Subject: Self-driving scrubber-dryer for supermarkets and warehouses

Hello,

We build floor-cleaning machines and sell them through dealers to cleaning contractors. Their night crews are short of people, so we want an autonomous floor scrubber-dryer: it wets, scrubs and dries hard indoor floors in one pass. Staff must also be able to guide it by hand, and to roll it away when it has no power. We expect to sell 300 a year.

It should carry 70 L of clean water, take back a whole filling of dirty water, and work for 4 hours on a charge. We need at least 450 mm of scrubbed width, to within 30 mm of a wall on one side. Between rooms it should do at least 1 m/s on the level.

It has to pass 900 mm doorways and climb 6% ramps with its water aboard. Keep it under 1,250 mm long, so that it turns in our customers' aisles, and under 1,250 mm high, so that staff see over it. Without water it may weigh 250 kg at most, for the van's tail lift.

It works among people. It must stop short of someone in its path, hold itself on a ramp when the power fails, and be built to pass IEC 63327. Protection against splashes is to be IP23.

We aim for a factory cost below 11,000 euros. We are a sheet-metal and plastics shop. The tooling budget covers two injection moulds for the whole machine, and two fitters with hand tools do the final assembly.

Please send us a design with its reasons.

Regards,
Product management

---

**What the floor and the ramp demand**

Positions are in mm: y runs back from the bumper's nose, z up from the floor.

1. **Worst mass.** I allow 227 kg without water. An operator can refill the clean tank before draining the dirty one, which adds about 142 kg, so ramps and brakes are sized for 369 kg. In normal work the water only changes tanks, and the payload stays 70 kg.

2. **Ramp.** 369 × 9.81 × 0.06 = 217 N. On two wheels of 95 mm radius that is 10.3 N m each. Rolling drag of 2% adds 3.4 N m.

3. **Energy.** The battery is lithium iron phosphate, 25.6 V and 120 Ah: 3,070 Wh in 30 kg. Lead-acid at about 35 Wh/kg would weigh 88 kg and bring the machine to 285 kg, over the limit.

**Where the brush, wheels and water go**

4. **Three points on the floor.** Two drive wheels stand at y 802 and one twin-wheel caster swivels at y 120. Two casters would make four points and need a suspension to keep the drive wheels loaded.

5. **One 510 mm disc between caster and axle.** Two small discs would shorten the machine, but need a second gearmotor. A roller needs a debris tray and a belt. The length limit leaves room for one disc, and the cost aim settles it.

6. **The deck sits 43 mm to the right.** A centred brush would end 36 mm inside the bumper's side and miss the 30 mm target. Offset, its edge is at 298 mm from the middle. A guide roller reaches 318 mm and holds the deck off the wall, so 20 mm stays unscrubbed.

7. **The recovery tank stands inside the clean tank.** Tanks side by side, 250 mm apart, would move the centre of mass by 70 × 250 / 297 = 59 mm as water changes sides. Nested, it stays near the middle, though it rises as the water goes up into the recovery tank. The clean tank's wall is also the body's skin. The battery stands low, in a well under the recovery tank.

**Driving and stopping**

8. **Hub motors.** Each direct-drive hub gives 16 N m against the 13.7 needed, and turns at 121 rpm, which is 1.2 m/s. Geared motors would take up space between the wheels, where the squeegee's pivot stands and the cables run.

9. **Fixed hollow shafts.** Each is 25 mm C45 steel, clamped on two flats. Half of all the weight, 1,810 N, acts 62 mm outside the bracket's edge. The flatted, bored section has a modulus of about 1,107 mm³, so it sees 101 MPa; normalised C45 yields at about 305. Shocks at thresholds and fatigue at the clamp's edge are still to be worked out. The two bearings share that load at about 900 N each. Motor and encoder leads leave through the 14 mm bore.

10. **Spring-applied brakes.** Each holds 20 N m against 10.3, and a hand lever frees it on a dead machine. Together they brake with 2 × 20 / 0.095 = 421 N and stop 369 kg from 1.2 m/s in 0.63 m on the level, to which the delay in sensing and braking is added. The lidars' protective field has to reach 1.4 m ahead of the bumper; the model's 0.9 m would leave only 0.27 m for delays and range error. Down a 6% ramp the distance would be 1.3 m, so the computer, which senses the slope, has to hold descents of over 2% to 0.6 m/s. That needs 0.33 m. It senses a ramp only once the robot is on it, so it must also slow to 0.6 m/s ahead of ramps marked on its map.

11. **Two ways to stop.** A safety relay reads the stop button, lidars, cliff sensors and bumper strip. It opens the contactor, the servo drive's torque-off input and the motor driver's enable input.

**Keeping brush and blades on an uneven floor**

12. **Floating deck.** Four parallel links keep it level. The actuator's pin runs in a slot, so the lowered deck presses by its own 275 N. Lifting needs 275 N of the actuator's 1,000 N.

13. **Brush torque.** With friction of 0.4 at worst and a mean radius of 197 mm, 275 × 0.197 × 0.4 = 21.7 N m. The gearmotor gives 25 N m at 170 rpm.

14. **Swinging squeegee.** It is 790 mm wide, to catch the brush's water in bends. Beside a wall its tip roller pushes it round by about 20 of its 30 degrees. About 60 N on the blades, 252 mm from the hinge, needs 210 N at the actuator's 72 mm lever; it gives 500 N.

15. **End stops.** If the robot turns with the squeegee against a wall, peak wheel torque gives 316 N × 0.456 m = 144 N m. At 34 mm from the pivot that is 4.2 kN on a 20 mm stop. Acting 38 mm below the base plate, it bends the stop to 205 MPa, against a yield of 235. An 8 mm web backs the yoke's plates at that height. The blow of a moving robot and the stop's weld have yet to be calculated.

**What carries the load**

16. **One 10 mm base plate with two 25 × 40 rails, in S235.** With all 3,620 N in the middle of the wheelbase, 702 mm when the caster's wheels point forward, the rails alone see 48 of the steel's 235 MPa. A tube frame would need a fixture for every bracket. Here tabs in laser-cut slots place the hub legs, link hangers and lift stands.

17. **Dirty water under vacuum.** At 0.12 bar a long side of the recovery tank is pressed in by about 2.7 kN. It gets a 7 mm HDPE wall and beads 20 mm deep. That these keep it from buckling or creeping isn't shown; it needs a calculation and a long test under vacuum.

**Two injection moulds, and where to spend them**

18. They go to the fascia and the sensor housing, in PC-ABS, which carry the light slots, lens step and camera windows. The six other covers are thermoformed ABS, with draft, and openings routed or drilled afterwards. Tanks, battery well, lid and console are rotationally moulded HDPE, which gives closed hollow bodies from cheap moulds.

**Making**
- Mild-steel plates and brackets: laser-cut, bent where needed, then powder coated or zinc plated.
- Rails, carrier and skirt posts, swing stops: sawn bar. Hub shafts, rims, hub covers and rollers: turned.
- Squeegee beam: routed from aluminium plate.
- Tyres (NBR), bumper, charging flap, fill cap and brush coupling: compression moulded.
- Skirts and blades: cut from natural rubber sheet.
- Turret, beacon shelf and peg block: sintered nylon.
- Bought: motors, brakes, actuators, caster, battery, blower, sensors, electronics, disc brush, valves and hoses.

**Cables and hoses**
- Electronics sit on an upright bulkhead behind the fascia. Harnesses drop through two bushed holes and run back under the base plate, one on each side.
- Console cables rise through a duct in the tank. Deck leads hang in a slack loop.
- Dirty water rises through a 38 mm hose. Blower exhaust leaves downward by a second duct.

**Assembly, for two fitters**
1. Build hubs, deck, squeegee, front and console on benches.
2. Fit hubs and caster to the welded frame.
3. Fit battery, deck actuator, links and electronics.
4. Fit nose, lidars, lower covers and front.
5. Lower the tank set over the battery; add valve, blower, lid and console.
6. Hang swing arm and deck from below; twist the brush on; fix the squeegee with its two knobs.
7. Fit the bumper; test stopping, slope holding and water pickup.

Brush and squeegee come off without tools. The lid opens to the debris basket and float.

**Check against the brief**
- Clean water 70 L: to be tested by filling; the estimate of 71 L leaves little margin.
- Whole filling taken back: estimated 71 L at the full switch, so with almost no margin for foam; to be tested.
- 4 hours: just missed on paper; the mean draw is still to be tested. Brush 330 W at a mean of 14 N m, blower 300 W on its quiet setting, wheels and brakes 80 W and electronics 60 W make 770 W, or 3,080 Wh. That is slightly more than the whole battery's 3,070 Wh, with no reserve. The battery must grow to 150 Ah, whose 3,840 Wh leave a fifth in reserve; its extra 7.5 kg raise ramp loads by 2% and stopping distances by up to 4%. At the present pack's 200 Wh per litre it takes 19.2 L, and the well has room for about 17.5 L. Well and tanks have to be reshaped to find the other 1.7 L, with only 1 L of water to spare.
- Scrubbed width 450 mm: met, 510. Wall gap 30 mm: met, 20 on the right.
- Drying in one pass: to be tested. The blades reach 95 mm beyond the brush on the right, 181 on the left.
- 1 m/s on the level: met, 1.2.
- 900 mm door: met, 790 over the squeegee.
- Length: met, 1,120, and about 1,195 with the squeegee raised and swung fully aside. Height: met, 1,124 to the beacon's top.
- 250 kg without water: to be confirmed by weighing. 227 are allowed, so about 235 with the larger battery; hand lift and grip come on top.
- 6% ramp: met with deck and squeegee raised, 13.7 of 16 N m. Holding without power: met, 10.3 of 20 N m.
- Stopping for people: to be tested. Of the field's 1.4 m, 0.1 m is allowed for the lidars' range error and 0.64 m for braking on the level with the larger battery. That leaves 0.66 m for delays, or 0.55 s at 1.2 m/s. The tightest case is a 2% descent at full speed, which leaves about 0.34 s. A 6% ramp entered at full speed would take 1.36 m and leave nothing for delays, so every ramp has to be marked on the map. The bumper serves only creeping, which has to drop to 0.05 m/s everywhere. At 0.15 m/s braking would take 10 of its 14 mm on the level and leave about 27 ms for delays, less than such brakes need to close; down a 6% ramp it would take 20 mm. Even at 0.05 m/s the robot gains speed on the ramp until they close, so the 14 mm allow about 75 ms for all delays; to be tested. With a fixed field the robot would have to creep the last 1.4 m to every wall, which takes 28 s, and creep through turns in aisles. The field has to shorten with speed; how the lidars get a safe speed signal has to be worked out.
- Hand guiding: met, by grip switches. Rolling when dead: met by brake levers only with brush and squeegee raised, and missed if the power fails at work, when they stay down and drag. The squeegee comes off by its two knobs, but the deck needs a hand lift. With the actuator stuck, its slot lets the deck rise 14 mm, which clears the brush on a level floor; a lever and a catch for the deck's 275 N, in reach from outside, have to be worked out. A freed machine pulls 217 N down a ramp: one sprung grip at the console must work both levers, and brake when let go. Its pull, the way of its cables and levers that don't latch have to be worked out.
- IEC 63327 and IP23: to be tested. The blower's cooling air leaves by an open seam at the console, the first place to spray.
- 11,000 euros: not costed; the parts list has to be priced before release. The single disc, cheap moulds and slotted plate frame serve it.
- Two injection moulds: met. The 16 cheaper moulds for other covers, hollow bodies and rubber parts come on top; does your tooling budget cover them?
- 300 a year by two fitters with hand tools: to be timed on the first machines, at about six a week. The larger battery weighs about 38 kg and the deck with its brush 28; lifting aids for them and the tank set have to be chosen.
- Open: the tanks must come off to change the battery. Can your dealers work that way? If not, the battery needs another way out, which has to be worked out: clean water surrounds its well, and the deck and hub legs are in the way below.

**Too little charge, and a dead robot that drags**

The model that follows still lacks the larger battery, hand lift, sprung grip and a lidar field that shortens with speed. All four hold up its release: battery, hand lift and field for the brief, the grip for people's safety. The model's notes also still give a 0.9 m field and creeping at 0.15 m/s, and no speed limits for slopes; these must change too.

design.py (build123d, millimetres) builds the pieces and their assembly, and ends with product, the parts list, where each made piece names the folder of its shop programs. Its other words: bodies: what moves as one, the first standing still; joins: how the copies of a body hold; joints: a tree, each at 0 in the pose drawn; holds_by: the pair that keeps a setting, or hand, or load; stops: copies that meet at the end of a range; loops: pins that close a linkage; rolls: how it runs on the floor; cables: drawn only; order: each copy with the way it comes from, and how far; show: about six seconds of the product at work; along: threaded on before the wire is fixed; in_place: wound, tied or threaded where it sits; limbs: a latch, tab or flap that bends as part of its piece; yearly: how many are made in a year; spec: the ratings, loads, sizes and flows of such a product; turn: leaves its place by turning; drives: what moves each axis; tools: tool points with their payload. Part 1 of 5:

FILE: design.py
"""Autonomous floor scrubber-dryer, 70 L class, disc version. y runs back from the bumper's nose, +x is the robot's left."""
import math
from functools import cache

from build123d import *


# ---------------------------------------------------------------- sizes of the body
COVER_WALL, FASCIA_WALL, TANK_WALL, LINER_WALL, WELL_WALL, LID_WALL, BOND = 3, 2.5, 5.5, 7, 6, 4, 0.1
SWEEP = 32  # blends from this length are true curves, shorter ones are broken in narrow lands
PLATE_T, PLATE_Z = 10, 254
PLATE_TOP = PLATE_Z + PLATE_T
FLANK_X, FLANK_LEAN, COVER_DRAFT = 264, 0.029, 0.025
TANK_Z, TANK_FRONT, TANK_STEP, TANK_SHELF = 274, 296, 684, 783
SLOT_Z = (282, 310)
SONAR_Z, SONAR_PITCH, SONAR_HOLE, LAMP_Z, LAMP_HOLE = 230, 24, 18, 165, 20
STEM_PLAY, INSERT_HOLE = 0.2, 14  # fittings go through their holes with this play; spin-weld plugs with M4 inserts
PANEL_THREADS, PANEL_PLAY, PANEL_NUT_T = {"button": (19, 1), "stop": (22, 1), "cliff": (30, 1.5), "socket": (44, 1.5), "lens": (12, 1), "eye": (20, 1)}, 0.5, 4
SWITCH_PEG_D, SWITCH_PEG_AT = 3, (0, -12.5)  # keeps the key switch and the paddles from turning in the console's wall
PANEL_HOLES = {kind: d + PANEL_PLAY for kind, (d, _) in PANEL_THREADS.items()}

# surround: fascia edge (x, y, z), ridge (x, y, z) and outer crease (y, z) at each station, with the length of its blend
SURROUND_BACK = 292
SURROUND_ROWS = [((140, 32, 296), (166, 34, 296), (102, 296), 0), ((146, 32, 387), (170, 35, 387), (104, 387), 6), ((190, 86, 482), (207, 68, 486), (104, 486), 40),
                 ((190, 97, 745), (206, 82, 745), (112, 745), 40), ((190, 108, 910), (205, 97, 917), (120, 897), 55), ((190, 396, 1078), (205, 385, 1078), (530, 1078), 0)]
SURROUND_WINDOW = [(122, 418, 25), (166, 500, 40), (166, 748, 8), (182, 770, 8), (182, 828, 8), (166, 850, 8), (166, 960, 20)]
FLAP_AT, FLAP_SIZE = (208, 565), (98, 112)
FLAP_HINGE, FLAP_STUDS, FLAP_STUD_D = (-42, -35), [(-24, -49), (24, -49)], 5
FASCIA_OUTLINE = [(-144, 396, 38), (144, 396, 38), (185, 490, 90), (185, 1017, 0), (-185, 1017, 0), (-185, 490, 90)]
FASCIA_WINDOW = [(-40, 770, 10), (40, 770, 10), (75, 850, 10), (75, 990, 10), (-75, 990, 10), (-75, 850, 10)]
FASCIA_GATE, GATE_HOLE = (0, 76.5, 762), 9  # the sprue is drilled out, under the sensor housing
TONGUE_ROWS = [(118, 64, 402, 86, 765), (78, 27, 463, 42, 765)]  # y, half width and height of its tip, half width and height of its root
TONGUE_TIP, TIP_PLAN, TIP_FLARE = [(57, 460), (83, 505)], [(15, 0), (28, 15), (28, 54)], 24  # y and z of its face; half widths along it
BROW_ROWS = [(66, 76, 700, 752, 832, 870), (235, 97, 738, 778, 830, 858)]  # x, y of its face, four heights
UPRIGHT_LIGHT, UPRIGHT_Z, LEVEL_LIGHT, LEVEL_AT, LENS_T = (226, 8), 611, (84, 11), (135, 799), 6
HOUSING_OUTLINE, MOULD_DRAFT = [(-54, 753, 12), (54, 753, 12), (103, 834, 20), (112, 1018, 0), (-112, 1018, 0), (-103, 834, 20)], 0.7
SPINE_ROWS = [(74, [(135, 888), (86, 899), (93, 944), (244, 1032), (300, 1052), (300, 980)]), (108, [(145, 884), (118, 892), (120, 912), (270, 1000), (300, 1010), (300, 980)])]
STEP_ROWS = [(125, 106, 826, 900), (88, 78, 847, 880)]  # y, half width, foot and head of the lens step
CHIN_ROWS = [(50, [(79, 753), (54, 799), (92, 836), (125, 800)]), (86, [(102, 762), (88, 796), (104, 836), (125, 800)])]
LENS_Z, LENS_HOLE, DEPTH_WINDOW, EYE_HOLE = 863, PANEL_HOLES["lens"], (80, 16), PANEL_HOLES["eye"]
DISH_SINK, WINDOW_DISH = 4, [(136, 37, 8), (88, 21, 0)]  # round the upper window: width, height, and rise over its floor
EYE_AT, EYE_D, TURRET_ROWS = 58, 54, [(0, 46, 86, 166), (45, 24, 94, 128)]  # height, half width, front and back along the spine

# lower covers
NOSE_PLAN = [(166, 38), (261, 106), (265.5, 340)]
NOSE_TIP, NOSE_FOOT, NOSE_BACK, NOSE_TOP = 28, 80, 309, 332
SLOT_WALL, SLOT_COVE = [(128, 66), (150, 140), (205, 178), (246, 280), (248, 340)], 4  # the cove at the wall's foot
NOSE_ARCH, NOSE_STEP = [(203, 60, 0), (246, 214, 34), (340, 214, 0), (340, 60, 0)], [(292, 350, 0), (292, 268, 5), (340, 268, 0), (340, 350, 0)]
LIDAR_AT, LIDAR_D, POST_AT, POST_D, POST_TOP = (182, 104), 58, (234, 146), 20, 312
SIDE_X, SIDE_FRONT, REAR_FRONT, SIDE_TOP, SIDE_FLANGE_X, REAR_Y = 264, 312, 959, PLATE_TOP + COVER_WALL, 226, 994
FLANGE_DRAFT = 3  # the side and rear covers are formed at this tilt, so that their flanges lie flat on the frame
FLANGE_OVER = 0.25  # their sheet stays this much thicker than the wall
SIDE_EDGE = [(290, 214, 0), (585, 208, 40), (662, 150, 10), (690, 150, 10), (742, 203, 50), (990, 203, 0), (990, 100, 0), (290, 100, 0)]
SIDE_SONARS, SIDE_LAMP_Y, REAR_SONAR_X, REAR_FOOT = {1: (530, 798), -1: (530,)}, 862, 160, 201
SIDE_SCREWS, REAR_SCREWS = [(238, y) for y in (345, 520, 690, 905)], [(-100, 971), (0, 971), (100, 971)]  # driven from under the base plate
COVER_INSERT_D = 6
BUMPER_Z, BUMPER_PLAN, BUMPER_END = (56, 79), [(184, 11, 60), (291, 88, 55)], 210
BUMPER_SKIN, BUMPER_LIP, STRIP_BACK, CUSHION_BACK, BUMPER_LAND = 2.5, 5, 6.5, 26, 44  # how far each ends behind the bumper's face
STRIP_Z, CUSHION_Z, EDGE_END = (64, 71), (60, 75), 200

# tank: side outline (y, z, blend, how far the rear corner cuts it back)
TANK_OUTLINE = [(TANK_FRONT, TANK_Z, 10, 0), (TANK_FRONT, 966, 12, 0), (352, 1004, 14, 0), (TANK_STEP, 1034, 10, 0), (TANK_STEP, 950, 20, 0), (858, TANK_SHELF, 6, 0),
                (968, TANK_SHELF, 20, 80), (968, 672, 8, 80), (994, 640, 8, 64), (994, 354, 5, 64), (986, 338, 5, 58), (986, TANK_Z, 10, 58)]
TANK_CORNER_X = 186
# waist: valley (x, y, z), upper crease (x, y, z), lower crease (x, y, z) and blend at each station
WAIST_ROWS = [((256, 372, 250), (265, 335, 250), (265, 432, 250), 0), ((244, 408, 460), (258, 360, 490), (259, 480, 445), 60), ((233, 492, 582), (253, 448, 636), (257, 560, 528), 65),
              ((226, 878, 655), (251, 900, 730), (254, 910, 604), 25), ((170, 938, 661), (192, 968, 736), (192, 994, 612), 25)]
DISH_MOUTH, DISH_FLOOR, DISH_DEPTH = [(548, 240), (650, 478), (926, 512), (926, 240)], [(578, 240), (676, 428), (908, 440), (914, 240)], 10
PANEL_FOOT, PANEL_FACE, PANEL_SINK = [(586, 225), (672, 410), (896, 432), (906, 225)], [(610, 225), (686, 392), (880, 410), (886, 225)], 2
DISH_FOOT, FOOT_CHAMFER = [(535, -10), (596, 10), (612, 10), (636, 2), (882, 2), (902, 10), (914, 10), (938, -10)], 8  # y and depth along the tank's foot
WAIST_FOOT, VALVE_FOOT, LEVEL_FOOT = [(322, -10), (376, 9), (466, -10)], [(321, -10), (342, 11), (342, 52), (441, 52), (441, 11), (462, -10)], [(906, -10), (930, 14), (930, 64), (1040, 64), (1040, -10)]  # chamfered likewise
SPOUT_ROWS = [(68, [(952, 779), (1020, 736), (1078, 688), (1040, 612), (984, 505)]), (86, [(940, 776), (977, 736), (950, 661), (1003, 612), (968, 505)]),
              (112, [(920, 768), (951, 736), (921, 661), (977, 612), (940, 505)])]
FILL_D, FILL_AT, FLARE = 70, 0.06, 11  # the recesses' mouths are flared
DRAIN_RECESS, DRAIN_FLOOR_X = [(325, 484, 24), (325, 966, 8), (285, 1006, 0), (285, 1060, 0), (404, 1060, 0), (404, 816, 10), (387, 792, 10), (387, 484, 24)], 203
VALVE_NOTCH, VALVE_FLOOR_X = [(334, 240, 0), (352, 332, 12), (448, 332, 12), (436, 240, 0)], 212
LEVEL_PORTS, LEVEL_Z, LEVEL_PORT_D, LEVEL_OUT = [(-216, 930, 300), (-201, 910, 741)], [(250, 662), (634, 762)], 14, 14  # each port on the wall of its recess
LEVEL_CLIP_Z = 560
LID_GAP, LID_EDGE_X, LID_SHOULDER = 5, 238, 27
LID_CROWN, LID_CROWN_X, CROWN_SLOPE = [(297, 1022), (356, 1052), (682, 1088)], 200, 36 / 326

# console
CONSOLE_FRONT, CONSOLE_BACK, CONSOLE_FOOT, CONSOLE_CHAMFER, WEDGE_HALF = 688, 962, 787, 49, 182
CONSOLE_KNEE = [(860, CONSOLE_FOOT), (CONSOLE_FRONT, 952)]
CONSOLE_ROWS = [(898, (1028, 944), (CONSOLE_BACK, 866), CONSOLE_BACK), (886, (CONSOLE_BACK, 990), (CONSOLE_BACK, 866), CONSOLE_BACK), (868, (908, 1000), (904, 866), 890)]  # wedge, shoulder, flank
POD_AT, POD_TILT, POD_BACK = (779, 871), -43.8, [(320, 864), (200, 924)]
POD_ROWS = [(-24, 128, -10, 116), (5, 100, 15, 94), (42, 84, 50, 72)]  # height over the flank, half length, lower and upper edge
GRIP_POCKET, GRIP_FLOOR_X, GRIP_AT = [(886, 945), (886, 1034), (965, 1034), (965, 925)], 212, (914, 986)
BEACON_AT, BEACON_D, BEACON_STEM, SHELF_Z = (226, 830), 66, 12, (1048, 1088)
CONSOLE_BOLT, BOLT_FLOOR_X, CONSOLE_REAR_BOLT = (738, 1004), 229, (92, 826)  # the rear screws have no dimples, which would lock the mould
EYE_PAD_H, EYE_PAD = 10, [(194, 84, -20), (158, 48, 0)]  # under the rear camera: width, height, and rise over its face
SCREEN_OUTLINE, SCREEN_H, SCREEN_WINDOW, SCREEN_AT = [(-200, -96), (200, -96), (200, -30), (168, 108), (-168, 108), (-200, -30)], 42, (222, 140), (0, 8)
SCREEN_POST, SCREW_SINK, SCALLOP_SPREAD = (10, 2.5), 5, 36  # the housing's sides have no recesses, which would lock the tool
SCREEN_SCREWS = [(0, -76, -90), (166, -74, -45), (154, 30, 13), (136, 90, 55), (0, 92, 90)]  # one half: each screw, and the way in which its scallop opens

# ---------------------------------------------------------------- sizes of the frame
BEND = 1.5  # inside radius, in thicknesses
TAB_H, TAB_PLAY, LEG_TAB, LUG_TAB = 4, 0.2, (105, 149), 24  # welded pieces stand with a tab in a slot of their plate
PITCH = {3: 0.5, 4: 0.7, 5: 0.8, 6: 1, 8: 1.25, 10: 1.5, 12: 1.75}
WASHER_T = 1.6  # ISO 7089, M6
CLEAR = {3: 3.4, 4: 4.5, 5: 5.5, 6: 6.6, 8: 9, 10: 11}
PLATE_PLAN = [(158, 48, 10), (249, 114, 10), (249, 912, 10), (190, 983, 10)]
RAIL_X, RAIL_Y, RAIL_SECTION = 213, (185, 895), (25, 40)
CASTER_Y, CASTER_TRAIL, CASTER_D, CASTER_TOP, CASTER_BOLTS, BRIDGE_HALF, BRIDGE_T = 120, 20, 90, 112, (43, 28), 78, 5
CARRIER_Z, CARRIER_T, CARRIER_POSTS, CARRIER_POST_D = 60, 6, [(112, 72), (204, 150)], 20
CLIFF_AT, CLIFF_NOSE = (164, 100), 16
NOSE_BLOCK, NOSE_BLOCK_HOLE = (30, 34, 15), 24
BULKHEAD_Y, BULKHEAD_T, BULKHEAD_HALF, BULKHEAD_FLANGE, BULKHEAD_TOP, PEG_AT, PEG_D = 282, 5, 205, 50, 988, (45, 968), 10
BOXES = {"servo drive": (-105, 560, 150, 100, 36), "motor driver": (100, 560, 150, 100, 46), "converter": (-135, 430, 90, 70, 30), "contactor": (146, 440, 76, 60, 58), "fuse holder": (46, 440, 114, 90, 32),
         "safety relay": (125, 700, 114, 70, 48), "computer": (-78, 860, 200, 130, 55), "router": (125, 860, 90, 70, 28)}  # x, z, width, height, depth
BOX_FOOT, UPPER_SOCKETS = 4, {"servo drive": 8, "safety relay": 6, "motor driver": 1, "fuse holder": 2}  # the flange under a box's screws; these have sockets above as well as below
MAST_X, MAST_T, MAST_Z, MAST_SCREWS, DEPTH_SCREWS, DEPTH_SEAT = 31.5, 3, (790, 920), [(52, 805), (52, 905)], [(-16, 0), (16, 0)], (4, 16)  # the depth cameras' bracket
BOARD_AT, BOARD_SIZE, BOARD_HOLES, BOARD_T, STANDOFF_H = (-50, 700), (170, 100), (79, 44), 1.6, 10
BOARD_PLUGS = {name: (18 * k - 63, y) for y, row in ((-39, ("supply", "right sensors", "right lamps", "level", "drives", "valve", "left lamps", "left sensors")),
                                                     (39, ("computer", "console", "beacon", "lights", "relay", "full"))) for k, name in enumerate(row)}
BATTERY_Y, BATTERY_SIZE, BATTERY_BOLTS, TRAY_T, TRAY_H = 678, (384, 186, 215), (70, 55), 3, 110
HARNESS_HOLES, HARNESS_D, LIDAR_LEAD, DATA_LEAD = [(110, 225), (-120, 225)], 56, (182, 120), (70, 520)
BATTERY_LEADS, BATTERY_LEAD_HOLE, TERMINAL_AT, TERMINAL_H, FUSE_H, ISOLATOR_AT = [(68, 482), (68, 446)], 20, (20, 170), 14, 26, (172, 236)
LEAD_HOLE, LANE_PITCH, FRONT_LANES, REAR_LANE, HANGER_Y, HANGER_SIZE = 12, 9, (38, -122), 61, (560, 712), (50, 40, 16)

# ---------------------------------------------------------------- sizes of the hub wheels: z runs outward from the middle of the tyre
AXLE_Y, WHEEL_D, TRACK, TYRE_W = 802, 190, 456, 52
AXLE_Z = WHEEL_D / 2
RIM_D, RIM_BORE, RIM_HALF, HUB_FACE, HUB_SCREW_R, HUB_SCREWS, RIB_W, BAY_DEPTH = 164, 144, 20, 26, 77, 8, 3, 3.5
HUB_BOSS_D, HUB_BOSS_TOP, CAP_T, CAP_SCREW_R = 56, 36, 3, 22.5
INNER_BEARING, OUTER_BEARING, SEAL, SEAT_Z = (25, 47, 12), (17, 35, 10), (25, 37, 7), 19  # 6005, 6003 and a lip seal
HUB_PRESS, RACE_PRESS, CONE_PLAY = 0.08, 0.02, 0.02  # interference of the stator and of the bearings' turning rings; the outer bearing slides on the shaft
SPIGOT_Z, RING_GROOVE, HUB_RING = 14.3, (141.7, 16.2, 18.4), (141, 1.5)  # root and flanks of the groove; bore and cord of the O-ring
STATOR_D, STATOR_HALF, STATOR_BORE, STATOR_SEAT, MAGNET_BORE, COLLAR_D = 131, 13, 24, (1, 11), 132, 30
SHAFT_END, SHAFT_FLATS, SHAFT_BORE, FLATS_END, LEAD_SLOT_Z, LEAD_SLOT_W = -136, 20, 14, -42, (-18.5, 0.5), 13.5
HUB_LEADS = [(8, -1.7), (2.5, 4.3)]  # diameter and place in the shaft
BRAKE_D, BRAKE_Z, LINING_D, LINING_Z, DRIVE_BOSS, DRIVE_FLATS = 125, (-60, -27), 106, (-37.5, -30.5), 66, 58
LEVER_Z, LEVER_REACH, LEVER_THROW = -46, 110, 8
CAP_GASKET, CAP_GAP = 1, 0.8
SADDLE_X, SADDLE_HALF, SADDLE_T, LEG_T, CLAMP_BOLTS, CLAMP_SECTION, CLAMP_SLOT = (88, 166), 52, 12, 8, ((105, 155), 25), (75, 30), 25.1

# ---------------------------------------------------------------- sizes of the deck, as it stands raised
DECK_AT, DECK_Z, DECK_T, DECK_HALF, DECK_FRONT, SHROUD_R, DECK_DROP, DECK_RISE = (-43, 500), 108, 4, 255, 239, 246, 32, 12
DECK_TOP = DECK_Z + DECK_T
# the actuator runs on in a slot once a new brush is down, so the deck lies on the floor by its weight; it can sink 32 (22 of wear, 10 at a ramp's foot) and rise 14 (10 at its crest)
DECK_OVER, DECK_FLOAT = 32, 46
BRUSH_D, BRUSH_BACK_D, BRUSH_TOP, LUG_R, DRIVER_D, NIPPLE_AT = 510, 480, 80, 40, 110, (95, -20)
LUG_D, LUG_GRIP, LUG_TWIST, BRUSH_BORE = 10, 10, 26, 48
SPIGOT_D, SPIGOT_NOSE, COUPLING_D, DRIVER_TOP = 46, 57, 66, 98
MOTOR_BOLT_R, MOTOR_PILOT, MOTOR_SHAFT_D, MOTOR_TOP, KEY_W = 63, 60, 20, 390, 6
LINK_X, LINK_Y, LINK_Z, LINK_RISE, LINK_T, LUG_T, BUSH_D, LINK_BOLT_D = 124, (190, 390), (135, 185), 16, 8, 15, 14, 12
LIFT_Y, LIFT_Z, CLEVIS_GAP, CLEVIS_T, PIN_D, PIN_HOLE, PIN_SLOT = 258, (174, 430), 44, 5, 10, 10.2, 10.3
CLIP_GROOVE = (8, 0.3, 1.35)  # DIN 6799, size 8: diameter, and both flanks beyond the grip
SKIRT_T, SKIRT_Z, SKIRT_BAR_Z, SKIRT_FRONT, SKIRT_BACK, SKIRT_POSTS, SKIRT_POST, SKIRT_TAB_W = 3, (DECK_DROP, 106), (70, 108), 250, {1: 632, -1: 693}, (318, 556), (30, 30, 27), 52
SKIRT_TAB_Z, GUIDE_SCREW_Z, SKIRT_WEAR, SKIRT_FREE, WAVE_GAP, KNOB_LENGTH = 154, 132, 8, 12, 0.7, 30  # the knobs lower a skirt by 8; run out by 12, they let it off over its keyholes
FRONT_SKIRT_Z, FRONT_BAR_Z, FRONT_SCREWS = (DECK_DROP, 92), (72, 92), (-236, -118, 0, 118, 236)
GUIDE_AT, GUIDE_D, GUIDE_Z = (-280, 452), 76, 134

# ---------------------------------------------------------------- sizes of the squeegee
SWING_Y, SWING, SWING_Z, SWING_TUBE, KINGPIN_D, STOP_D = 790, 30, (104, 230), (32, 23), 20, 20
YOKE_NOSE, WEB_Z, WEB_T, WEB_PLAY = 44, 212, 8, 0.1  # the yoke's plates reach this far forward to the stops, and a web ties them to the tube
ARM_PIVOT, ARM_LIFT_TOP, ARM_LIFT_FOOT, ARM_STROKE = (832, 112), (832, 208), (972, 86), 16
ARM_OVER, ARM_FLOAT = 8, 16  # the squeegee floats in the same way, 20 and more each way at the blade, where a 6% ramp asks 18
BEAM_Z, BEAM_HALF, BEAM_FRONT, BEAM_BACK = (22, 55), 380, (1036, 843), (1084, 644)  # y at the middle and radius of each face
BLADE_T, BLADE_H, BLADE_HALF, BAND_T, BAND_SCREWS = 3, 50, 393, 1.5, {"front": (70, 270), "back": (95, 300)}
SUCTION_Y, SUCTION_D, THROAT_DEPTH, BEAM_KNOBS, TIP_AT, TIP_D, ROLLER_H = 1060, 38, 12, (128, 1048), (347, 972), 88, 22
SUPPORT_X, SUPPORT_Y, SUPPORT_D, SUPPORT_SCREWS, SUPPORT_TOP, FORK_TOP, FORK_GAP, FORK_SECTION = 212, 1095, 50, [(-13, 1024), (13, 1024)], 88, 72, 24, (32, 50)
BLADE_PRESS = 6
SUPPORT_Z, ADJUSTER_Y, DOWEL_Y, DOWEL = SUPPORT_D / 2 + BLADE_PRESS, SUPPORT_Y - 10, SUPPORT_Y + 3, (5, 35)

# ---------------------------------------------------------------- sizes of the water and air ways
RECOVERY_PLAN, MOUTH_PLAN, SUMP, FLOOR_FALL = (-194, 194, 312, 852, 40), (-150, 150, 385, 632, 30), (384, 486), 0.03  # the sump's rear end and its floor
NEST_PLAY, WELL_COLLAR = 3, 34  # recovery tank and well pass their openings with this play, and a rounded collar centres each for its weld
COLLAR_Z, COLLAR_STEPS, BEAD_STOP, RIDGE_R = (902, 810, 722), (680, 775), 40, 14  # under the console the collar steps down between the beads; the upper two stop this far short of it
RING_BEADS, FLOOR_BEADS, BEAD_SECTION = (586, 676, 766, 854), (-58, 58), (56, 20, 20)  # against the vacuum: width at mouth and root, and depth
LID_BEADS, LID_BEAD_Y, LID_BEAD_SECTION = range(-112, 113, 56), (46, 272), (34, 16, 20)
WELL_PLAN, WELL_TOP = [(-138, 409, 27), (99, 409, 27), (99, 559, 19), (212, 559, 19), (212, 797, 19), (-212, 797, 19), (-212, 559, 19), (-138, 559, 19)], 500
DUCTS, DUCT_D, DUCT_Z, SUCTION_FOOT = [(x, 902) for x in (-140, 140, -34, 34)], 50, (262, 818), 234  # suction, exhaust, cables, cooling air
CUFF_D, CUFF_LAP, CUFF_NOSE, CLAMP_W = 57, 28, 8, 9
PORT_X, PORT_Z, PORT_D, PORT_Y, DRAIN_AT = (-95, 80), 992, 40, (646, 722), (356, 514)
DRAIN_OUT, DRAIN_BEND, DRAIN_LAP, HOSE_CLIP_Z, BAND_W = 31, 55, 30, 866, 12
DRAIN_POCKET, POCKET_FLOOR_X = [(327, 486, 22), (327, 570, 14), (385, 570, 14), (385, 486, 22)], 146  # the hose bends into it, onto its level pipe
DRAIN_NOTCH, NOTCH_X = [(280, 440, 0), (280, RING_BEADS[0], 0), (400, RING_BEADS[0], 16), (400, 440, 0)], POCKET_FLOOR_X - TANK_WALL - NEST_PLAY  # the recovery tank stands clear of that pocket
EMPTY_AT, EMPTY_REACH, FULL_AT, FULL_Y = (-170, 440), 36, (-10, 935), (657, 722)  # the two level switches
FLOAT_D, FLOAT_AT, THROAT_D, THROAT_Z = 50, (-50, -102), 36, -24
SLEEVE, VENT_D, FRAME_T, HORN_AT, HORN_REACH, COWL_AT, COWL_REACH = (45, 18), 2, 6, (-42, 68), 70, (0, 148), 60
CONSOLE_PAD, CONSOLE_HOLE = 4, 9  # rubber pads and wide holes take up what the moulded console strays
BOSS_H, BOSS_HOLE, TANK_FEET, STEP_BOSSES, STAY_Y = 10, 18, [(150, 348), (-150, 348), (70, 838), (-70, 838)], [(-165, 994), (165, 994)], 922
OUTLET_AT, OUTLET_HOLE, VALVE_AT, DRAIN_VALVE_AT = (140, 440), 28, (140, 530), (393, 303)
HINGE_X, HINGE_Y, HINGE_Z, LID_OPEN = (175, 0, -175), 685, 1088, 100
HINGE_HALF, HINGE_DROPS, LEAF_T = 12, (22, 48), 2.8  # half the screws' pitch; how far the lid's and the frame's screws lie under the pin
G_HALF = (21, 1.814)  # pipe thread G1/2


# ---------------------------------------------------------------- ways of modelling
def sin(a):
    return math.sin(math.radians(a))


def cos(a):
    return math.cos(math.radians(a))


def ring(radius, count, start=0):
    return [(radius * cos(start + 360 * k / count), radius * sin(start + 360 * k / count)) for k in range(count)]


def both(half):
    """A whole outline from its left half."""
    return [*half, *((-p[0], *p[1:]) for p in half[::-1] if p[0])]


def grid(xs, ys):
    return [(x, y) for x in xs for y in ys]


def across(axis, at=0):
    """The plane square to an axis. Its sketch axes are y z across X, x z across Y, and x y across Z."""
    return {"X": Plane.YZ.offset(at), "Y": Plane.XZ.offset(-at), "Z": Plane.XY.offset(at)}[axis]


def outline(points):
    """A face through corners (u, v) or (u, v, radius)."""
    corners, ends, edges = [Vector(*p[:2]) for p in points], [], []
    for k, (p, given) in enumerate(zip(corners, points)):
        a, b = (corners[k - 1] - p).normalized(), (corners[(k + 1) % len(corners)] - p).normalized()
        radius, half = given[2] if len(given) > 2 else 0, a.get_angle(b) / 2
        reach = radius * cos(half) / sin(half)
        ends.append((p + a * reach, p + (a + b).normalized() * (radius / sin(half) - radius), p + b * reach) if radius else (p,))
    for before, end in zip([ends[-1], *ends], ends):
        if (end[0] - before[-1]).length > 1e-6:
            edges.append(Edge.make_line(before[-1], end[0]))
        if len(end) > 1:
            edges.append(Edge.make_three_point_arc(*end))
    face = Face(Wire(edges))
    return face if face.normal_at().Z > 0 else -face


def oblong(u0, u1, v0, v1, radius=0):
    return [(u0, v0, radius), (u1, v0, radius), (u1, v1, radius), (u0, v1, radius)]


def centred(w, h, radius=0, at=(0, 0)):
    return oblong(at[0] - w / 2, at[0] + w / 2, at[1] - h / 2, at[1] + h / 2, radius)


def slot(w, h, at=(0, 0)):
    return centred(w, h, min(w, h) / 2, at)


def prism(where, points, start, end):
    """An outline drawn out along an axis, or along a plane's normal."""
    plane = across(where, start) if isinstance(where, str) else where.offset(start)
    return Solid.extrude(plane * outline(points), plane.z_dir * (end - start) * (-1 if where == "Y" else 1))


def block(x0, x1, y0, y1, z0, z1, radius=0):
    return prism("Z", oblong(x0, x1, y0, y1, radius), z0, z1)


def rods(where, places, d, start, end):
    """Round bars along an axis, or along a plane's normal, for bosses and holes."""
    start, end = sorted((start, end))
    plane = across(where, end if where == "Y" else start) if isinstance(where, str) else where.offset(start)
    return [Solid.make_cylinder(d / 2, end - start, Plane(plane.from_local_coords(p), plane.x_dir, plane.z_dir)) for p in places]


def rod(where, d, start, end, at=(0, 0)):
    return rods(where, [at], d, start, end)[0]


def blind(where, places, d, mouth, floor):
    """Tapped holes from mouth to floor, with the tap's drill three pitches deeper."""
    return [*rods(where, places, d, mouth, floor), *rods(where, places, tap_drill(d), floor, floor + math.copysign(3 * PITCH[d], floor - mouth))]


def tap_drill(d):
    return round(d - PITCH[d] + 0.01, 1)


def folded(where, line, t, start, end):
    """A strip of sheet, bent along its middle line."""
    line = [Vector(*p) for p in line]
    ways = [(b - a).normalized() for a, b in zip(line, line[1:])]
    sides = {1: [], -1: []}
    for p, a, b in zip(line, [ways[0], *ways], [*ways, ways[-1]]):
        turn, left = a.cross(b).Z, Vector(0, 0, 1).cross(a + b) / (1 + a.dot(b))
        for side, points in sides.items():
            corner = p + left * (side * t / 2)
            points.append((corner.X, corner.Y, (BEND * t + t * (turn * side < 0)) * (abs(turn) > 1e-6)))
    return prism(where, [*sides[1], *sides[-1][::-1]], start, end)


def bowed(radius, t, half_angle, z0, z1):
    """A strip rolled about Z, lying across +y."""
    return Solid.revolve(Plane.YZ * outline(oblong(radius, radius + t, z0, z1)), 2 * half_angle, Axis.Z).rotate(Axis.Z, -half_angle)


def seat(at, out=(0, 0, 1)):
    """The place of a screw, or of any round part, whose z points along out."""
    return Location(facing(at, out, (1, 0, 0) if abs(Vector(out).normalized().X) < 0.9 else (0, 1, 0)))


def seats(where, places, at, way=1):
    plane = across(where, at) if isinstance(where, str) else where.offset(at)
    return [seat(plane.from_local_coords(p), plane.z_dir * (-way if where == "Y" else way)) for p in places]


def ring_body(bore, outside, z0, z1, edge=0):
    """A ring about Z, with its outer edges chamfered."""
    r = outside / 2
    return turned([(bore / 2, z0), *([(r - edge, z0), (r, z0 + edge), (r, z1 - edge), (r - edge, z1)] if edge else [(r, z0), (r, z1)]), (bore / 2, z1)])


def hexagon(flats):
    return ring(flats / 2 / cos(30), 6)


def turned(profile):
    """A body of revolution about Z from corners (r, z) or (r, z, radius)."""
    return Solid.revolve(Plane.XZ * outline(profile), 360, Axis.Z)


def cut(*tools):
    """Takes solids, or lists of them, out of the part that is being built."""
    add([s for t in tools for s in (t if isinstance(t, list) else [t])], mode=Mode.SUBTRACT)


def keep(tool):
    add(tool, mode=Mode.INTERSECT)


def facing(origin, normal, x_dir=(1, 0, 0)):
    normal = Vector(normal).normalized()
    return Plane(origin, Vector(x_dir) - normal * normal.dot(Vector(x_dir)), normal)


def slope(a, b, share=0.5, x=0):
    """The plane through two points (y, z) of a side outline; its normal lies to the left of the way from a to b."""
    return facing((x, a[0] + (b[0] - a[0]) * share, a[1] + (b[1] - a[1]) * share), (0, a[1] - b[1], b[0] - a[0]))


def area_of(points):
    return sum((a.cross(b) for a, b in zip(points, [*points[1:], points[0]])), Vector()) / 2


def inset(points, depth):
    """A flat ring of points, drawn in by depth."""
    points = [Vector(p) for p in points]
    normal = area_of(points).normalized()
    sides = [normal.cross((p - before).normalized()) for before, p in zip([points[-1], *points], points)]
    return [p + (a + b) * (depth / (1 + a.dot(b))) for p, a, b in zip(points, sides, [*sides[1:], sides[0]])]


def lands(lines, blends):
    """How many lands break each crease: one to three, for a turn of about 25 degrees at each edge. A sweeping blend (0) is one curve."""
    turns = [max((p[k] - p[k - 1]).get_angle(p[(k + 1) % len(p)] - p[k]) for p in lines) for k in range(len(blends))]
    return [0 if blend >= SWEEP else min(max(round(turn / 25) - 1, 1), 3) for turn, blend in zip(turns, blends)]


def blended(points, blends, steps):
    """Each corner replaced by the points of its blend."""
    out = []
    for k, (p, blend, count) in enumerate(zip(points, blends, steps)):
        legs = [(points[n % len(points)] - p, blends[n % len(points)]) for n in (k - 1, k + 1)]
        a, b = (leg * min(blend / leg.length, 0.94 * blend / (blend + other + 1e-9)) for leg, other in legs)
        shares = [(n / (count + 1), (n + 1) / (count + 1)) for n in range(count + 1)]
        out += [p] if not blend else [p + a * ((1 - s) * (1 - t)) + b * (s * t) for s, t in shares] if count else [p + a, p, p + b]
    return out


def spans(blends, steps):
    """The runs of blended points that make one face each: three along a curve, two across a land or a side."""
    out = [(0,)]
    for blend, count in zip(blends, steps):
        for size in ([2] if not blend else [2] * (count + 1) if count else [3, 2]):
            out.append(tuple(range(out[-1][-1], out[-1][-1] + size)))
    return out[1:]


def skin(sections, around, along, wall=0):
    """A loft through sections of corners, flat at both ends. Creases are blended: around gives the blend at each corner, along
    that at each section. With wall, the same body that much smaller all round (larger, if it is negative)."""
    sections, along = [[Vector(p) for p in s] for s in sections], list(along)
    if along[0]:
        sections, along = [inset(sections[0], 1.1 * along[0]), *sections], [0, *along]
    if along[-1]:
        sections, along = [*sections, inset(sections[-1], 1.1 * along[-1])], [*along, 0]
    round_steps, long_steps = lands(sections, around), lands(list(zip(*sections)), along)
    net = [list(r) for r in zip(*(blended(c, along, long_steps) for c in zip(*(blended(s, around, round_steps) for s in sections))))]
    middle = [sum(s, Vector()) / len(s) for s in sections]
    way = math.copysign(1, sum((area_of(a) + area_of(b)).dot(q - p) for a, b, p, q in zip(sections, sections[1:], middle, middle[1:])))
    caps, count = {0: area_of(sections[0]).normalized() * -way, len(net) - 1: area_of(sections[-1]).normalized() * way}, len(net[0])

    def moved(i, j):
        p = net[i][j]
        normals = [tuple(((net[i][(j + b) % count] - p).cross(net[i + a][j] - p) * (a * b * way)).normalized()) for a in (-1, 1) for b in (-1, 1) if 0 <= i + a < len(net)]
        shift = (0, 0, 0)
        for _ in range(16):
            misses = [wall + sum(u * v for u, v in zip(n, shift)) for n in normals]
            shift = tuple(shift[k] - 1.3 * sum(m * n[k] for m, n in zip(misses, normals)) / len(normals) for k in range(3))
        if i not in caps:
            return p + shift
        run = (net[i - 1 if i else 1][j] - p).normalized()
        run = run if abs(run.dot(caps[i])) > 0.02 else caps[i]
        return p + shift - run * ((wall + caps[i].dot(Vector(shift))) / run.dot(caps[i]))

    if wall:
        net = [[moved(i, j) for j in range(count)] for i in range(len(net))]
    faces = []
    for rows in spans(along, long_steps)[:-1]:
        for columns in spans(around, round_steps):
            patch = [[net[i][j % count] for j in columns] for i in rows]
            corners = [*patch[0], *patch[-1][::-1]]
            flat = len(rows) == len(columns) == 2 and abs(area_of(corners).normalized().dot(corners[1] - corners[0])) < 1e-8
            faces.append(Face(Wire.make_polygon(corners)) if flat else Face.make_bezier_surface(patch))
    for row in (net[0], net[-1]):
        runs = [[row[j % count] for j in columns] for columns in spans(around, round_steps)]
        faces.append(Face(Wire([Edge.make_bezier(*r) if len(r) > 2 else Edge.make_line(*r) for r in runs])))
    return Solid(Shell(faces)).fix()


def flipped(sections):
    return [[(-x, y, z) for x, y, z in s] for s in sections]


def wide(sections):
    """The sections of a left half, after those of the right."""
    return [*flipped(sections)[::-1], *sections]


def at_x(x, points):
    return [(x, p[0], p[1]) for p in points]


def flank(z):
    return FLANK_X - FLANK_LEAN * (z - TANK_Z)


def on_flank(points, out=0, side=1):
    return [(side * (flank(p[1]) + out), p[0], p[1]) for p in points]


def beyond(start, end, share):
    return [tuple(a + (b - a) * share for a, b in zip(p, q)) for p, q in zip(start, end)]


# ---------------------------------------------------------------- front covers
def surround_x(y, z):
    return flank(z) + 2 - COVER_DRAFT * (SURROUND_BACK - y)


@cache
def surround_body(wall=0):
    rows = [both([edge, ridge, (surround_x(*crease), *crease), (surround_x(570, crease[1]), 570, crease[1])]) for edge, ridge, crease, _ in SURROUND_ROWS]
    rows[0] = [(math.copysign(surround_x(y, z - 0.05 * y), x) if abs(x) > 230 else x, y, z - 0.05 * y) for x, y, z in rows[0]]
    return skin(rows, [2, 8, 10, 0, 0, 10, 8, 2], [r[3] for r in SURROUND_ROWS], wall)


def surround_plane(side, y, z):
    return facing((side * surround_x(y, z), y, z), (side, -COVER_DRAFT, FLANK_LEAN), (0, 1, 0))


FLAP = Location(surround_plane(-1, *FLAP_AT)) * Rot(0, 0, 180)
SOCKET_HOLES = [rod(Plane(FLAP), PANEL_HOLES["socket"], -6, 3), *rods(Plane(FLAP), FLAP_STUDS, FLAP_STUD_D, -6, 3)]


def make_surround():
    with BuildPart() as surround:
        add(surround_body())
        cut(surround_body(COVER_WALL))
        keep(block(-300, 300, 0, SURROUND_BACK, SLOT_Z[1], 1100))
        cut(prism("Y", both(SURROUND_WINDOW), 0, 320))
        cut(SOCKET_HOLES)
    return surround.part


@cache
def panel_body(wall):
    """The floor of the surround's recess, on which the fascia lies."""
    rows = [[(240, y, z), (240, 570, z), (-240, 570, z), (-240, y, z)] for (_, y, z), *_ in SURROUND_ROWS]
    return skin(rows, [0] * 4, [r[3] for r in SURROUND_ROWS], wall)


def brow_body(wall):
    rows = [[(x, 122, z0), (x, y, z1), (x, y + 4, z2), (x, 122, z3), (x, 150, z3), (x, 150, z0)] for x, y, z0, z1, z2, z3 in BROW_ROWS]
    return skin(wide(rows), [0, 6, 6, 0, 0, 0], [0, 30, 30, 0], wall)


def tongue_body(wall):
    rows = [both([(tip * 0.55, y, z0), (tip, y, z0 + tip * 0.7), (root, y, z1)]) for y, tip, z0, root, z1 in TONGUE_ROWS]
    return skin(rows, [6, 8, 0, 0, 8, 6], [0, 5], wall)


def tip_body(wall):
    """The tongue's faceted end, which follows the fascia forward."""
    plane, face = slope(*TONGUE_TIP, 0), both(TIP_PLAN)
    rows = [[plane.from_local_coords((p.X, p.Y, -depth)) for p in inset(face, -depth)] for depth in (TIP_FLARE, 0)]
    return skin(rows, [5, 5, 0, 0, 5, 5], [0, 3], wall)


def fascia_body(wall=0):
    return panel_body(wall - FASCIA_WALL - BOND).fuse(brow_body(wall)).fuse(tongue_body(wall)).fuse(tip_body(wall))


LIGHT_SLOTS = [slot(*UPRIGHT_LIGHT[::-1], (0, UPRIGHT_Z)), *(slot(*LEVEL_LIGHT, (s * LEVEL_AT[0], LEVEL_AT[1])) for s in (1, -1))]


def make_fascia():
    with BuildPart() as fascia:
        add(fascia_body())
        cut(fascia_body(FASCIA_WALL))
        keep(prism("Y", FASCIA_OUTLINE, 0, 320))
        cut([prism("Y", opening, 0, 320) for opening in (FASCIA_WINDOW, *LIGHT_SLOTS)], rod("Y", GATE_HOLE, 0, 320, FASCIA_GATE[::2]))
    return fascia.part


UPPER_WINDOW = slope(*SPINE_ROWS[0][1][1:3]).offset(-DISH_SINK)


def housing_body(wall=0):
    lift = wall - FASCIA_WALL - BOND
    spine = skin(wide([at_x(*r) for r in SPINE_ROWS]), [0, 6, 8, 8, 0, 0], [0, 6, 6, 0], wall)
    step = skin([[(x, y, z) for x, z, _ in oblong(-half, half, z0, z1)] for y, half, z0, z1 in STEP_ROWS], [9] * 4, [0, 5], wall)
    chin = skin(wide([at_x(*r) for r in CHIN_ROWS]), [0, 6, 0, 0], [0, 6, 6, 0], wall)
    dish = skin([[UPPER_WINDOW.from_local_coords((u, v, h)) for u, v, _ in centred(w, high)] for w, high, h in WINDOW_DISH], [5] * 4, [0, 0], -wall)
    return panel_body(lift - FASCIA_WALL - BOND).fuse(brow_body(lift)).fuse(spine.cut(dish)).fuse(step).fuse(chin)


SPINE_TOP = slope(*SPINE_ROWS[0][1][2:4], 0)
LOWER_WINDOW = slope(*CHIN_ROWS[0][1][:2], 0.61)
LENS_PLANE = facing((0, STEP_ROWS[1][0], LENS_Z), (0, -1, 0))

HOUSING_HOLES = [rod(LENS_PLANE, LENS_HOLE, -6, 3), rod(SPINE_TOP, EYE_HOLE, -6, 3, (0, EYE_AT))]


def housing_shell():
    with BuildPart() as housing:
        add(housing_body())
        cut(housing_body(FASCIA_WALL))
        keep(Solid.extrude_taper(across("Y", 50) * outline(HOUSING_OUTLINE), (0, 270, 0), MOULD_DRAFT))
        cut([prism("Y", slot(*DEPTH_WINDOW, (0, window.origin.Z)), 0, 104) for window in (UPPER_WINDOW, LOWER_WINDOW)])
    return housing.part


def make_sensor_housing():
    shell = housing_shell()
    with BuildPart() as housing:
        add(shell)
        cut(HOUSING_HOLES)
    return housing.part


# ---------------------------------------------------------------- lower covers
def wall_plane(a, b, share, z, side=1):
    """The plane of an upright wall that runs from a to b (x, y) round the robot's left, or its twin on the right."""
    x, y = (p + (q - p) * share for p, q in zip(a, b))
    return facing((side * x, y, z), (side * (b[1] - a[1]), a[0] - b[0], 0), (b[0] - a[0], side * (b[1] - a[1]), 0))


NOSE_LAMPS = [wall_plane(*NOSE_PLAN[:2], 0.5, LAMP_Z, s).offset(-5) for s in (1, -1)]
NOSE_SONARS = [wall_plane(a, b, share, SONAR_Z, s) for s in (1, -1) for a, b, share in (((0, NOSE_TIP), NOSE_PLAN[0], 0.51), (*NOSE_PLAN[:2], 0.68), (*NOSE_PLAN[1:], 0.44))]


def ledge_z(y):
    return SLOT_Z[0] - 2 + 0.02 * (y - NOSE_TIP)


def nose_body(wall=0):
    plan = both([(0, NOSE_TIP), *NOSE_PLAN])
    lower = skin([[(x, y, 72 - 0.04 * y) for x, y in plan], [(x, y, ledge_z(y)) for x, y in plan]], [45, 7, 9, 0, 0, 9, 7], [0, 5], wall)
    plan = both([*SLOT_WALL[:-1], (SLOT_WALL[-1][0], 336)])
    cove = [[(p.X, p.Y, ledge_z(p.Y) + SLOT_COVE - out) for p in inset(plan, -out)] for out in (SLOT_COVE + 8, 0)]
    upper = skin([*cove, [(x, y, NOSE_TOP + 10 + 0.04 * y) for x, y in plan]], [14, 20, 20, 8, 0, 0, 8, 20, 20, 14], [0, 3, 0], wall)
    dents = [skin([[p.from_local_coords((u, v, h)) for u, v, _ in centred(w, high)] for w, high, h in ((146, 98, 14), (54, 32, 0))], [8] * 4, [0, 3], -wall) for p in NOSE_LAMPS]
    return lower.fuse(upper).cut(*dents)


def sonar_holes(planes):
    return [h for p in planes for h in rods(p, [(-SONAR_PITCH / 2, 0), (SONAR_PITCH / 2, 0)], SONAR_HOLE, -6, 3)]


NOSE_HOLES = [*sonar_holes(NOSE_SONARS), *(rod(p, LAMP_HOLE, -6, 3) for p in NOSE_LAMPS), *rods("Z", both([POST_AT]), POST_D + 2, 274, 288)]

LIDAR_WINDOWS = [slot(LIDAR_D + 3, LIDAR_D + 4, at) for at in both([LIDAR_AT])]


def make_nose_cover():
    with BuildPart() as nose:
        add(nose_body())
        cut(nose_body(COVER_WALL))
        keep(block(-300, 300, 0, NOSE_BACK, NOSE_FOOT, NOSE_TOP))
        cut([prism("X", notch, -300, 300) for notch in (NOSE_ARCH, NOSE_STEP)])
        cut(NOSE_HOLES, [prism("Z", window, 270, 290) for window in LIDAR_WINDOWS])
    return nose.part


def side_body(side, wall=0):
    """The side cover stands out over the wheel, under the tank's panel."""
    plan = [(205, 290), (SIDE_X - 4, 298), (SIDE_X - 1, 430), (SIDE_X - 1, 565), (SIDE_X - 7, 585), (SIDE_X, 612), (SIDE_X, 915), (205, 978)]
    rows = [[(side * x, y, z + 0.11 * (x - SIDE_X) * (z < 200)) for x, y in plan] for z in (135, SIDE_TOP)]
    return skin(rows, [0, 0, 20, 6, 6, 6, 22, 0], [0, 6], wall)


def side_plane(side, y):
    return facing((side * (SIDE_X - (y < 565)), y, SONAR_Z), (side, 0, 0), (0, 1, 0))


def side_holes(side):
    return [*sonar_holes([side_plane(side, y) for y in SIDE_SONARS[side]]), rod(side_plane(side, SIDE_LAMP_Y), LAMP_HOLE, -6, 3),
            *rods("Z", [(side * x, y) for x, y in SIDE_SCREWS], COVER_INSERT_D, PLATE_TOP - 3, SIDE_TOP + 3)]


def side_cover(side):
    with BuildPart() as cover:
        add(side_body(side))
        cut(side_body(side, COVER_WALL))
        keep(block(*sorted((side * SIDE_FLANGE_X, side * 300)), SIDE_FRONT, 1000, 100, 300).rotate(Axis((side * SIDE_FLANGE_X, 0, SIDE_TOP), (0, 1, 0)), -side * FLANGE_DRAFT))
        cut(prism("X", SIDE_EDGE, -300, 300))
        cut(side_holes(side))
    return cover.part


def make_left_cover():
    return side_cover(1)


def make_right_cover():
    return side_cover(-1)


def rear_body(wall=0):
    plan = both([(196, REAR_Y), (246, 934)])
    return skin([[(x, y, z + 0.11 * (y - REAR_Y) * (z < 200)) for x, y in plan] for z in (190, SIDE_TOP)], [18, 0, 0, 18], [0, 6], wall)


REAR_SONARS = [facing((x, REAR_Y, SONAR_Z + 3), (0, 1, 0)) for x in (REAR_SONAR_X, -REAR_SONAR_X)]
REAR_HOLES = [*(rod(p, SONAR_HOLE, -6, 3) for p in REAR_SONARS), *rods("Z", REAR_SCREWS, COVER_INSERT_D, PLATE_TOP - 3, SIDE_TOP + 3)]


def make_rear_cover():
    with BuildPart() as cover:
        add(rear_body())
        cut(rear_body(COVER_WALL))
        keep(block(-300, 300, REAR_FRONT, 1010, REAR_FOOT, 300).rotate(Axis((0, REAR_FRONT, SIDE_TOP), (1, 0, 0)), FLANGE_DRAFT))
        cut(REAR_HOLES)
    return cover.part


def bumper_plan(less=0, end=BUMPER_END + 40):
    (x0, y0, r0), (x1, y1, r1) = BUMPER_PLAN
    return both([(0, less - 2, 1200), (x0 - less * 0.34, y0 + less * 1.02, r0 - less), (x1 - less, y1 + less * 0.52, r1 - less), (x1 - less, end, 0)])


def bumper_body(wall=0):
    end = BUMPER_END + 40
    with BuildPart() as body:
        add(prism("Z", bumper_plan(wall, end), BUMPER_Z[0] + wall, BUMPER_Z[1] - wall))
        fillet(body.edges().filter_by(Plane.XY).filter_by(lambda e: e.center().Y < end - 10), 8 - wall)
        cut(block(-300, 300, BUMPER_END - wall, 300, 0, 100))
    return body.part


def bumper_hollow():
    ribs = [prism("Z", bumper_plan(back), 0, 100).cut(prism("Z", bumper_plan(back + BUMPER_SKIN), 0, 100)) for back in (CUSHION_BACK, BUMPER_LAND - BUMPER_SKIN)]
    return bumper_body(BUMPER_SKIN).cut(*ribs).fuse(prism("Z", bumper_plan(BUMPER_LIP), 0, CARRIER_Z + CARRIER_T))


def make_bumper():
    """A thin rubber skin that hangs in front of the switch strip; only two ribs behind the cushion are bonded to the carrier."""
    with BuildPart() as bumper:
        add(bumper_body())
        cut(bumper_hollow(), prism("Z", bumper_plan(BUMPER_LAND), 0, 100))
        cut([rod(facing((x, y, sum(BUMPER_Z) / 2), (0, -1, 0)), 4, -1, 2) for x, y in ((0, 1), *both([(104, 5.4)]))])
    return bumper.part


# ---------------------------------------------------------------- tanks, lid and console
def pocket(side, points, floor_x, wall, edge=8):
    """A recess in a flank, straight along the mould's pull."""
    return skin([at_x(side * 310, points), at_x(side * floor_x, points)], [p[2] if len(p) > 2 else 14 for p in points], [0, edge], -wall)


def recess(points, floor_x, wall, edge=8, flare=FLARE):
    """A pocket in the tank's right flank, with a flared mouth."""
    mouth = on_flank([(p.X, p.Y) for p in inset([p[:2] for p in points], -3 * flare)], 2 * flare, -1)
    return skin([mouth, on_flank(points, -flare, -1), at_x(-floor_x, points)], [p[2] for p in points], [0, 4.5, edge], -wall)


def waist_body(wall):
    rows = []
    for valley, upper, lower, _ in WAIST_ROWS:
        upper, lower = beyond([valley, valley], [upper, lower], 1.35)
        out = Vector(30, 0, 0) if valley[1] < 850 else Vector(28, 12, 0) if valley[1] < 900 else Vector(12, 28, 0)
        rows.append([valley, upper, tuple(Vector(upper) + out), tuple(Vector(lower) + out), lower])
    blends = [r[3] for r in WAIST_ROWS]
    return skin([*rows, *flipped(rows)[::-1]], [8, 0, 0, 0, 0], [*blends, *blends[::-1]], -wall)


def dish_body(wall):
    """The shallow dish in the left hip, with the raised panel over the wheel."""
    floor, mouth = on_flank(DISH_FLOOR, -DISH_DEPTH), on_flank(DISH_MOUTH)
    dish = skin([beyond(floor, mouth, 1.5), floor], [0, 70, 45, 0], [0, 0], -wall)
    face, foot = on_flank(PANEL_FACE, -PANEL_SINK), on_flank(PANEL_FOOT, -DISH_DEPTH)
    return dish.cut(skin([beyond(face, foot, 2.8), face], [0, 60, 40, 0], [0, 0], wall))


def foot_chamfer(edge, side, wall):
    """The chamfer where a hollow of the flank runs out at the tank's foot."""
    plan = [(FLANK_X - depth, y) for y, depth in [*edge, (edge[-1][0], -40), (edge[0][0], -40)]]
    return skin([[(side * p.X, p.Y, TANK_Z + rise) for p in inset(plan, rise - FOOT_CHAMFER)] for rise in (-4, FOOT_CHAMFER + 6)], [8 * (x < 220) for x, _ in plan], [0, 0], -wall)


def tank_body(wall=0):
    rows = [at_x(TANK_CORNER_X, TANK_OUTLINE), on_flank([(y - back, z) for y, z, _, back in TANK_OUTLINE])]
    spout = [at_x(x, [*points, (890, points[-1][1]), (890, 750)]) for x, points in SPOUT_ROWS]
    hollows, (foot, head) = [dish_body(wall), foot_chamfer(DISH_FOOT, 1, wall)], LEVEL_PORTS
    with BuildPart() as tank:
        add(skin(wide(rows), [p[2] for p in TANK_OUTLINE], [11, 24, 24, 11], wall))
        cut(waist_body(wall))
        add(skin(wide(spout), [0, 0, 16, 0, 0, 0, 0], [0, 5, 11, 11, 5, 0], 0.93 * wall))
        for hollow in hollows:
            cut(hollow, hollow.mirror(Plane.YZ))
        cut(recess(DRAIN_RECESS, DRAIN_FLOOR_X, wall, 12), recess(VALVE_NOTCH, VALVE_FLOOR_X, wall), recess(oblong(foot[1], 1040, *LEVEL_Z[0], 8), -foot[0] - 16, wall, flare=14))
        cut(pocket(-1, oblong(head[1], 1040, *LEVEL_Z[1], 8), -head[0] - 17, wall), pocket(-1, DRAIN_POCKET, POCKET_FLOOR_X, wall, 4))
        cut(foot_chamfer(WAIST_FOOT, 1, wall), foot_chamfer(VALVE_FOOT, -1, wall), foot_chamfer(LEVEL_FOOT, -1, wall))
    return tank.part


TANK_TOP, TANK_SLOPE = slope(TANK_OUTLINE[2], TANK_OUTLINE[3], 0), slope(TANK_OUTLINE[4], TANK_OUTLINE[5], 0)
FILL_PLANE = slope(SPOUT_ROWS[0][1][1], SPOUT_ROWS[0][1][2], FILL_AT)
STAY_BOSSES = both([(CONSOLE_REAR_BOLT[0], STAY_Y)])
TANK_HOLES = [*rods("Z", DUCTS, DUCT_D, TANK_SHELF - 9, TANK_SHELF + 3), *rods("Z", STAY_BOSSES, BOSS_HOLE, TANK_SHELF - 9, TANK_SHELF + 3),
              *(h for at, d in ((DUCTS, DUCT_D), (TANK_FEET, BOSS_HOLE), ([OUTLET_AT, EMPTY_AT], OUTLET_HOLE)) for h in rods(Plane.YX, [p[::-1] for p in at], d, -TANK_Z - 9, 3 - TANK_Z)),
              *(rod(Plane.ZX, LEVEL_PORT_D, y - 9, y + 3, (z, x)) for x, y, z in LEVEL_PORTS),
              rod(Plane.ZY, 32, POCKET_FLOOR_X - 9, POCKET_FLOOR_X + 3, DRAIN_AT[::-1]), rod(Plane.ZY, OUTLET_HOLE, VALVE_FLOOR_X - 9, VALVE_FLOOR_X + 3, DRAIN_VALVE_AT[::-1])]


def slope_opening():
    """The recovery tank's outline, just under the slope's wall. The opening's rear end is bevelled from it for the weld"""
    return (prism("Z", oblong(*RECOVERY_PLAN), TANK_Z, 1100) & TANK_SLOPE.offset(-TANK_WALL - 1) * outline(oblong(-300, 300, -80, 300))).face()


def make_tank():
    """The body is the clean water tank. 
    each opening is routed to the measured collar of its insert"""
    with BuildPart() as tank:
        add(tank_body())
        cut(tank_body(TANK_WALL))
        cut(prism("Z", oblong(*RECOVERY_PLAN), TANK_SHELF - 20, 1100), prism("Z", WELL_PLAN, TANK_Z - 1, TANK_Z + 12), rod(FILL_PLANE, FILL_D, -9, 3), TANK_HOLES)
        cut(Solid.extrude(slope_opening(), FILL_PLANE.z_dir * 20))
    return tank.part


def seat_z(y):
    """The well's top, on which the recovery tank stands; both fall toward the sump."""
    return WELL_TOP + FLOOR_FALL * (y - WELL_PLAN[0][1])


def shrunk(points, depth):
    """An outline with radii, drawn in by depth."""
    corners = [Vector(*p[:2]) for p in points]
    way = area_of(corners).Z
    hollow = [(p - a).cross(b - p).Z * way < 0 for a, p, b in zip([corners[-1], *corners], corners, [*corners[1:], corners[0]])]
    return [(p.X, p.Y, given[2] and given[2] + (depth if inward else -depth)) for p, given, inward in zip(inset(corners, depth), points, hollow)]


def bead(at):
    """The corners of a stiffening bead: how far along, how deep, and the radius."""
    mouth, root, depth = BEAD_SECTION
    return [(at - mouth / 2, 0, 10), (at - root / 2, depth, 6), (at + root / 2, depth, 6), (at + mouth / 2, 0, 10)]


def bead_end(y, z, wall):
    """The stretch of the recovery tank in which a bead runs out round, on both sides."""
    profile = shrunk([(0, -200, 0), (0, BEAD_SECTION[2], 0), *bead(0)[2:], (120, 0, 0), (120, -200, 0)], -wall)
    hollow = turned([(max(r, 0), deep, blend) for r, deep, blend in profile])
    sides = zip(RECOVERY_PLAN[:2], (1, -1))
    return block(-300, 300, y, y + BEAD_STOP + 20, z - 40, z + 40).cut(*(seat((x + way * NEST_PLAY, y, z), (way, 0, 0)) * hollow for x, way in sides))


def recovery_collar(wall):
    """It fills the tank's opening, flush with the top, the step and the slope under the console."""
    x0, x1, y0, y1, radius = RECOVERY_PLAN
    top = [(y, z, r) for (y, z, *_), r in zip(TANK_OUTLINE[1:6], (0, 30, RIDGE_R, 30, 0))]
    foot = [(top[0][0], COLLAR_Z[0], 0), *((y, z, 16) for k, y in enumerate(COLLAR_STEPS) for z in COLLAR_Z[k:k + 2]), (top[-1][0], COLLAR_Z[-1], 0)]
    with BuildPart() as collar:
        add(block(x0 + wall, x1 - wall, y0 + wall, y1 - wall, TANK_Z, 1100, radius - wall))
        keep(prism("X", shrunk([*foot, *top[::-1]], wall), -300, 300))
        walls = collar.faces().filter_by(lambda f: abs(f.normal_at().Z) < 1e-6 and (abs(f.center().X) > 1 or not y0 + radius < f.center().Y < y1 - radius))
        rims = [e for e in walls.edges() if sum(e in f.edges() for f in walls) == 1]
        lower = [e for e in rims if e.center().Z < COLLAR_Z[0] + 20 and TANK_SLOPE.to_local_coords(e.center()).Z < -20]
        fillet(lower, 12 - wall)
        fillet([e for e in rims if e not in lower], 9 - wall)
    return collar.part
